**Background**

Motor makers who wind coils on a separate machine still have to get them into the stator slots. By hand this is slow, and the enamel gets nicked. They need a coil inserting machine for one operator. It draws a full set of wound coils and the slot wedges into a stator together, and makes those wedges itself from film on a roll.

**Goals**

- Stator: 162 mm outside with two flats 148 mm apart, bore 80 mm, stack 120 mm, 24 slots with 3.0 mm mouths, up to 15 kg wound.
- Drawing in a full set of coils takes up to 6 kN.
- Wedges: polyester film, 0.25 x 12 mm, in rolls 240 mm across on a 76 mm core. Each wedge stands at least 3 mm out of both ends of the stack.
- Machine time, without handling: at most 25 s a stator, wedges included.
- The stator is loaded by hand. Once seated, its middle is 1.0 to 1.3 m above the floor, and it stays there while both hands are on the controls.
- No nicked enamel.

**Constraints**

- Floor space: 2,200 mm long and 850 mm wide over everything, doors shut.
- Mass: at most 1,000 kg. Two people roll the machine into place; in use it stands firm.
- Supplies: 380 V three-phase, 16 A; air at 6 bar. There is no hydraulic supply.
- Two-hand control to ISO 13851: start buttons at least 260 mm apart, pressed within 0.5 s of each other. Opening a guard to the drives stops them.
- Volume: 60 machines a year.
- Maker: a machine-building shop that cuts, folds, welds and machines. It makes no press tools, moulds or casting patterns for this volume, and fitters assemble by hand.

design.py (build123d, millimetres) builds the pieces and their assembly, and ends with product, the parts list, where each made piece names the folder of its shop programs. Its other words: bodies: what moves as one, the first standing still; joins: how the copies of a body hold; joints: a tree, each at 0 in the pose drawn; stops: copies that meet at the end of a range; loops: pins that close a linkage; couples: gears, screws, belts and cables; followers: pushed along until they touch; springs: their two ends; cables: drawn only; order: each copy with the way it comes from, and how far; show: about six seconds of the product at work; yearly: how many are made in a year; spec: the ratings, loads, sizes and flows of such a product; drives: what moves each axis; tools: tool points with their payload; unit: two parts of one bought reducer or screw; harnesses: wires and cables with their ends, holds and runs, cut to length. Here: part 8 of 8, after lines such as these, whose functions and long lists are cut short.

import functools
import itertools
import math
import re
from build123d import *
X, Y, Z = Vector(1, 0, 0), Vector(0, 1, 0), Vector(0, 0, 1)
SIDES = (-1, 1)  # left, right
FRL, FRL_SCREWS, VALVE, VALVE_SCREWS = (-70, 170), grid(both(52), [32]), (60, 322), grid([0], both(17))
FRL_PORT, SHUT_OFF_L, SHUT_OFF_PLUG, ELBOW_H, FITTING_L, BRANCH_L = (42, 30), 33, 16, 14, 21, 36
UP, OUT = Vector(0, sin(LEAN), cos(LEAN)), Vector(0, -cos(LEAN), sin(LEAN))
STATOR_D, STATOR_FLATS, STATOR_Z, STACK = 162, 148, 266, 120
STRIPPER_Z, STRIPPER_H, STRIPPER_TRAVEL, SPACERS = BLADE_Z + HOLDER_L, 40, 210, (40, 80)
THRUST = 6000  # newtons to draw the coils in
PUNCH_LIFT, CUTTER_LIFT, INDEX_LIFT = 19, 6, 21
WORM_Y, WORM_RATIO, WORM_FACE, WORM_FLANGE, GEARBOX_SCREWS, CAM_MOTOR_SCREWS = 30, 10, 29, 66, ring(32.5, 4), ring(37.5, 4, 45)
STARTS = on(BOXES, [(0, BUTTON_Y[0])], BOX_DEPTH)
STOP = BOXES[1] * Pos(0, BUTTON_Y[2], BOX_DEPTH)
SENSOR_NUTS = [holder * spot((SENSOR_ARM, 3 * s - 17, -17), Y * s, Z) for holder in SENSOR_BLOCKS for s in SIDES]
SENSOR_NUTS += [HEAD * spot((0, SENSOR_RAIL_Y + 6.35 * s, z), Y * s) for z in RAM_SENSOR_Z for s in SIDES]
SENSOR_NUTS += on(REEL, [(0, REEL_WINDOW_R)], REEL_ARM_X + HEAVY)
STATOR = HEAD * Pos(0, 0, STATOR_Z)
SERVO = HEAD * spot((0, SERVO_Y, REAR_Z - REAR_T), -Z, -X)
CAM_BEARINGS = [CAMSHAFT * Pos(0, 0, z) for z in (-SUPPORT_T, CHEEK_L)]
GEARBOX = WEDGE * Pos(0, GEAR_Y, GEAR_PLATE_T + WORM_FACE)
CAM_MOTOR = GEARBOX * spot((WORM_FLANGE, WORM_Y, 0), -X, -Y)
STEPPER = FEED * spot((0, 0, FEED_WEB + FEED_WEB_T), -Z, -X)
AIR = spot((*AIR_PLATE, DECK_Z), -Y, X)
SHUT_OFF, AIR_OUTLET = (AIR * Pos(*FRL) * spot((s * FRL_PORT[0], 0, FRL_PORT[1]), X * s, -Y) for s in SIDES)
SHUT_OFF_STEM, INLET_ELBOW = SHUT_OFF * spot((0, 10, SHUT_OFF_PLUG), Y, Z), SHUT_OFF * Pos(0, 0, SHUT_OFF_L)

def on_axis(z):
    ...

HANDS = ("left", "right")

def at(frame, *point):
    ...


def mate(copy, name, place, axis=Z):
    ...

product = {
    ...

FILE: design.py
    "spec": {
        "size": [820, 2030, 1745],
        "grams": 870000,
        "volts": 380,
        "watts": 3000,
        "work": [
            {"drive": "ram", "by": "motor", "out": "stripper", "travel": STRIPPER_TRAVEL, "newtons": THRUST, "rated": 8000},
            {"drive": "camshaft", "by": "motor", "out": "punch", "travel": PUNCH_LIFT, "newtons": 150, "rated": 10000},
        ],
        # From the service unit the air goes on through hoses, the clamp valve and the throttles to both cylinders
        "flows": [{"of": "air", "bar": 6, "in": at(INLET_ELBOW, FITTING_L - 2, 0, ELBOW_H), "out": at(AIR_OUTLET, 0, 0, FITTING_L - 2), "open": {"shut-off": 0}, "shut": {"shut-off": 90}, "bore": 4}],
        "loads": [
            {"on": "Stripper-1", "newtons": THRUST, "way": -OUT, "at": on_axis(STRIPPER_Z + STRIPPER_H).position},
            *[{"on": f"{hand.title()} jaw-1", "newtons": THRUST / 2, "way": OUT, "at": (STATOR * Pos(s * 69, 0, STACK)).position} for s, hand in zip(SIDES, HANDS)],
        ],
        "mates": [
            mate("Servo case-1", "servo 130", SERVO),
            mate("Gearbox case-1", "IEC 63 B14 input", CAM_MOTOR, -Z),
            mate("Gear plate-1", "worm box 030 drive", GEARBOX * Pos(0, 0, -WORM_FACE)),
            mate("Feed bracket-1", "NEMA 23 mount", STEPPER, -Z),
            mate("Support plate-1", "housing seat 6004", CAM_BEARINGS[0], -Z),
            mate("Right button box-1", "22 hole", STOP),
            mate("Left button box-1", "22 hole", STARTS[0]),
            mate("Sensor rail-1", "sensor bracket M12", SENSOR_NUTS[4]),
            mate("Air service unit-1", "G1/4 port", AIR * Pos(*FRL) * Pos(-42, 0, 30), -X),
        ],
    },
}
